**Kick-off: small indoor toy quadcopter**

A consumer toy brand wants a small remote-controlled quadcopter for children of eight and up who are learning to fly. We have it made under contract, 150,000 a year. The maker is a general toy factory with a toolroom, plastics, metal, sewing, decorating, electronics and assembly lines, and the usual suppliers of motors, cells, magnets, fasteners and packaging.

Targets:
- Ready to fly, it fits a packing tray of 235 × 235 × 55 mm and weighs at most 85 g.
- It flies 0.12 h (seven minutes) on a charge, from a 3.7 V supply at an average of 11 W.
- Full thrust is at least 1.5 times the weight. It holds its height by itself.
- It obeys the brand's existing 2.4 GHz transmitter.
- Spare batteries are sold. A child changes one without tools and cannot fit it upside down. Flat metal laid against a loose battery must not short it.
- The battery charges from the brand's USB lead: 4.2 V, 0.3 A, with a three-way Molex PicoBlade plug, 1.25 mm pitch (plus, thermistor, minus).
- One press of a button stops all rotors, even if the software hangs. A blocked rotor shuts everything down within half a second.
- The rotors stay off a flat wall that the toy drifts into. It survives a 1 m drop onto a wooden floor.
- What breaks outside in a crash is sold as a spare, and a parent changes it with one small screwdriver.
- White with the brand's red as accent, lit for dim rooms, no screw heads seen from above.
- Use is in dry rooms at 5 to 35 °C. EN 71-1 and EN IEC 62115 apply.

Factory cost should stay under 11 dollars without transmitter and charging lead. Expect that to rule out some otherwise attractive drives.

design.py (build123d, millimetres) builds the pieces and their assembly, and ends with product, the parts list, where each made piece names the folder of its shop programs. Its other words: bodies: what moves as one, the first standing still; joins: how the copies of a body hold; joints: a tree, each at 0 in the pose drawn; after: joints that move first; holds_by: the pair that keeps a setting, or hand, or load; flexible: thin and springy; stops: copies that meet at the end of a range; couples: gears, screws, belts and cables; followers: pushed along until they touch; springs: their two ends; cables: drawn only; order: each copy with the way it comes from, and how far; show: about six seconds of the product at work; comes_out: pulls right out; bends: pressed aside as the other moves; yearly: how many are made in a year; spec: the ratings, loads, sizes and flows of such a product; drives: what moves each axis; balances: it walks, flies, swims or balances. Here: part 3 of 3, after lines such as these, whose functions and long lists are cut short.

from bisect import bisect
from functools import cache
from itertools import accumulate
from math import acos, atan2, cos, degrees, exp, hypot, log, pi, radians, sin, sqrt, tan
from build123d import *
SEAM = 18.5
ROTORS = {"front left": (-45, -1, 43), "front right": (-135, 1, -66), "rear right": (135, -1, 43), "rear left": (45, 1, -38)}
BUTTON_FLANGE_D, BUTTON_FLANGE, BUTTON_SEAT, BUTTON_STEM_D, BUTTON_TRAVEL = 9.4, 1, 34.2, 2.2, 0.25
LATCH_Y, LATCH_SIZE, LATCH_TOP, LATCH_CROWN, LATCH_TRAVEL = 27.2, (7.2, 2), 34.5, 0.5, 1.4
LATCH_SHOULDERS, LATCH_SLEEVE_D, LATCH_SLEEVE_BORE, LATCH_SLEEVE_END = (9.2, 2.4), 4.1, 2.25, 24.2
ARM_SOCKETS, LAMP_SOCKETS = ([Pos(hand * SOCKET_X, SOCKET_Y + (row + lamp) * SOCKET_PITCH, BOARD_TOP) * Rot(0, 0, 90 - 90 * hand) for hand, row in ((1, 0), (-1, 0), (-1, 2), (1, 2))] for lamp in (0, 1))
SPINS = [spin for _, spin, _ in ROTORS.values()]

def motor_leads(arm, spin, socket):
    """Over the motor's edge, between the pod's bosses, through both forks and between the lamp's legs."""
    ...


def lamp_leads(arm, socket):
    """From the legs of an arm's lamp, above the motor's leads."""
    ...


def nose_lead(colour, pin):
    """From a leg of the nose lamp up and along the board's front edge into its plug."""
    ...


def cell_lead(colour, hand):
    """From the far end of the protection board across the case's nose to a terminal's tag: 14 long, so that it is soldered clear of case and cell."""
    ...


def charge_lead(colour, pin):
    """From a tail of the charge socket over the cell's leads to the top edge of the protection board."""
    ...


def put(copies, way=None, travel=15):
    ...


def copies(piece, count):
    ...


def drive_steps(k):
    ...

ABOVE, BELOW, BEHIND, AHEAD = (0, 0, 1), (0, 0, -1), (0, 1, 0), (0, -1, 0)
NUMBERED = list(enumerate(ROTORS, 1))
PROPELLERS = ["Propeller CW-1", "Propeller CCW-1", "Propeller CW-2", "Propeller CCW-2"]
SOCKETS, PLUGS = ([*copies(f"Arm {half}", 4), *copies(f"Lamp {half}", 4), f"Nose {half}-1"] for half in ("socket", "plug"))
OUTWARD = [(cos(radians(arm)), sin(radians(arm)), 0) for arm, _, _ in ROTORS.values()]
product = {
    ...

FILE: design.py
    "springs": [{"copy": "Latch spring-1", "from": ["battery", [0, LATCH_Y, SEAM]], "to": ["latch", [0, LATCH_Y, LATCH_SLEEVE_END]]}],
    "bends": [[f"Battery contact-{k}", f"Battery terminal-{k}"] for k in (1, 2)],
    # Rails. VBAT: the cell, 3.7 V and 12.5 A at most, through its protection board, two leads, the terminals and the contacts J1 (plus) and J2.
    #        It gives 2.7 A in hover, 7.3 A at full throttle, and 10.5 A for a moment with all four motors at their limit.
    #        +3V0: regulator U5, 3.0 V, 40 mA, for controller U1, inertial sensor U2, barometer U3, radio U4 and comparator U7, all on the board.
    # Motors, 1.8 A each at full throttle on a fresh cell: low-side MOSFETs Q1 to Q4 (25 V, 15 A) with flyback diodes, each on a 3 A plug of its own (J3 to J6) with two AWG 28 leads;
    #        red and blue for clockwise rotors, white and black for the others.
    # Current limit: each MOSFET stands on a shunt of 20 milliohms. At 2.6 A (53 mV) U7 ends the pulses through the clear and break inputs of U1's two timers, without the program.
    #        The comparator takes the shunts directly; with its offset and the drop in the ground plane, the limit lies between 2.4 and 2.8 A.
    # Jam: U1 also reads each shunt. A motor that draws what a standing one would at its duty (5 A x duty, or the limit) for 0.3 s stops all four; it has warmed by under 1 K.
    # Lamps, 8 mA each: Q5 and a resistor each, two leads each from J7 to J10, and from J11 for the nose; pin 1 is the cathode and pin 3 the anode on all five.
    # Stop: SW1 (0.1 mA) toggles the on/off latch U6, which alone enables U5. A second press takes +3V0 away whatever U1 does; the gates are pulled down and all four motors stand.
    # Charging: out of the craft, 4.2 V and 0.3 A for two hours, by three leads (plus, thermistor, minus) from the charge socket to the protection board.
    #        The USB charging lead that plugs in there, with its regulator, is an accessory like the transmitter. There are no brakes or encoders.
    "cables": [
        *[wire for (arm, spin, _), place in zip(ROTORS.values(), ARM_SOCKETS) for wire in motor_leads(arm, spin, place)],
        *[wire for (arm, _, _), place in zip(ROTORS.values(), LAMP_SOCKETS) for wire in lamp_leads(arm, place)],
        nose_lead("black", 0), nose_lead("red", 1),
        cell_lead("red", 1), cell_lead("black", -1),
        *[charge_lead(colour, pin) for pin, colour in enumerate(("black", "yellow", "red"))],
    ],
    "order": [
        *[step for k, _ in NUMBERED for step in drive_steps(k)],
        {"group": "nose", "steps": [put("Nose ring-1"), put("Nose lens-1", BEHIND), put("Fascia-1", BEHIND), put(copies("Nose ring screw", 2), AHEAD), put("Nose lamp-1", BEHIND)]},
        {"group": "board", "steps": [put("Flight board-1"), put(["Power switch-1", "Switch plunger-1"], ABOVE), put(["Barometer-1", *SOCKETS], ABOVE), put("Barometer foam-1", ABOVE)]},
        {"group": "lid", "steps": [put("Battery lid-1"), put("Battery latch-1", BELOW, 20)]},
        # Terminals and charge socket are soldered to the cell's leads on the bench, and go into the tray with it.
        {"group": "pack", "steps": [put("Battery tray-1"), put(["Cell-1", *copies("Battery terminal", 2), "Charge socket-1"], ABOVE), put("Latch spring-1", ABOVE), put("@lid", ABOVE)]},
        put("Lower shell-1"),
        put(copies("Battery contact", 2), ABOVE, 20),
        put(copies("Arm lamp", 4), ABOVE),
        *[put(f"@drive {k}", ABOVE, 20) for k, _ in NUMBERED],
        put("@nose", ABOVE, 20),
        put("@board", ABOVE, 20),
        put(copies("Board screw", 4), ABOVE),  # the contacts' tabs are soldered after this
        put(PLUGS, ABOVE),
        put("Power button-1", ABOVE),
        put("@pack", BEHIND, 60),  # to try the motors; it is then drawn out, and clicks in again when all is closed
        put("Upper shell-1", ABOVE, 30),
        put(copies("Shell screw", 12), BELOW, 25),
        put(copies("Foot pad", 4), BELOW),
        put(PROPELLERS, ABOVE),
        put(copies("Propeller screw", 4), ABOVE),
        put(copies("Propeller cap", 4), ABOVE),
        *[put(f"Guard-{k}", OUTWARD[k - 1], 5) for k, _ in NUMBERED],
        *[put(f"Guard screw-{k}", OUTWARD[k - 1], 10) for k, _ in NUMBERED],
    ],
    "show": [
        {"move": {"button": BUTTON_TRAVEL}, "seconds": 0.4},
        {"move": {"button": 0}, "light": True, "seconds": 0.4},
        {"move": {f"{name} rotor": 360 for name in ROTORS}, "seconds": 1.4},
        {"move": {f"{name} rotor": 1800 for name in ROTORS}, "seconds": 2, "steady": True},
        {"move": {f"{name} rotor": 3240 + 360 * spin for name, spin in zip(ROTORS, SPINS)}, "seconds": 2, "steady": True},
    ],
    "balances": True,
    "spec": {"size": [210, 210, 50], "grams": 67, "volts": 3.7, "watts": 11, "run_hours": 0.12},
}
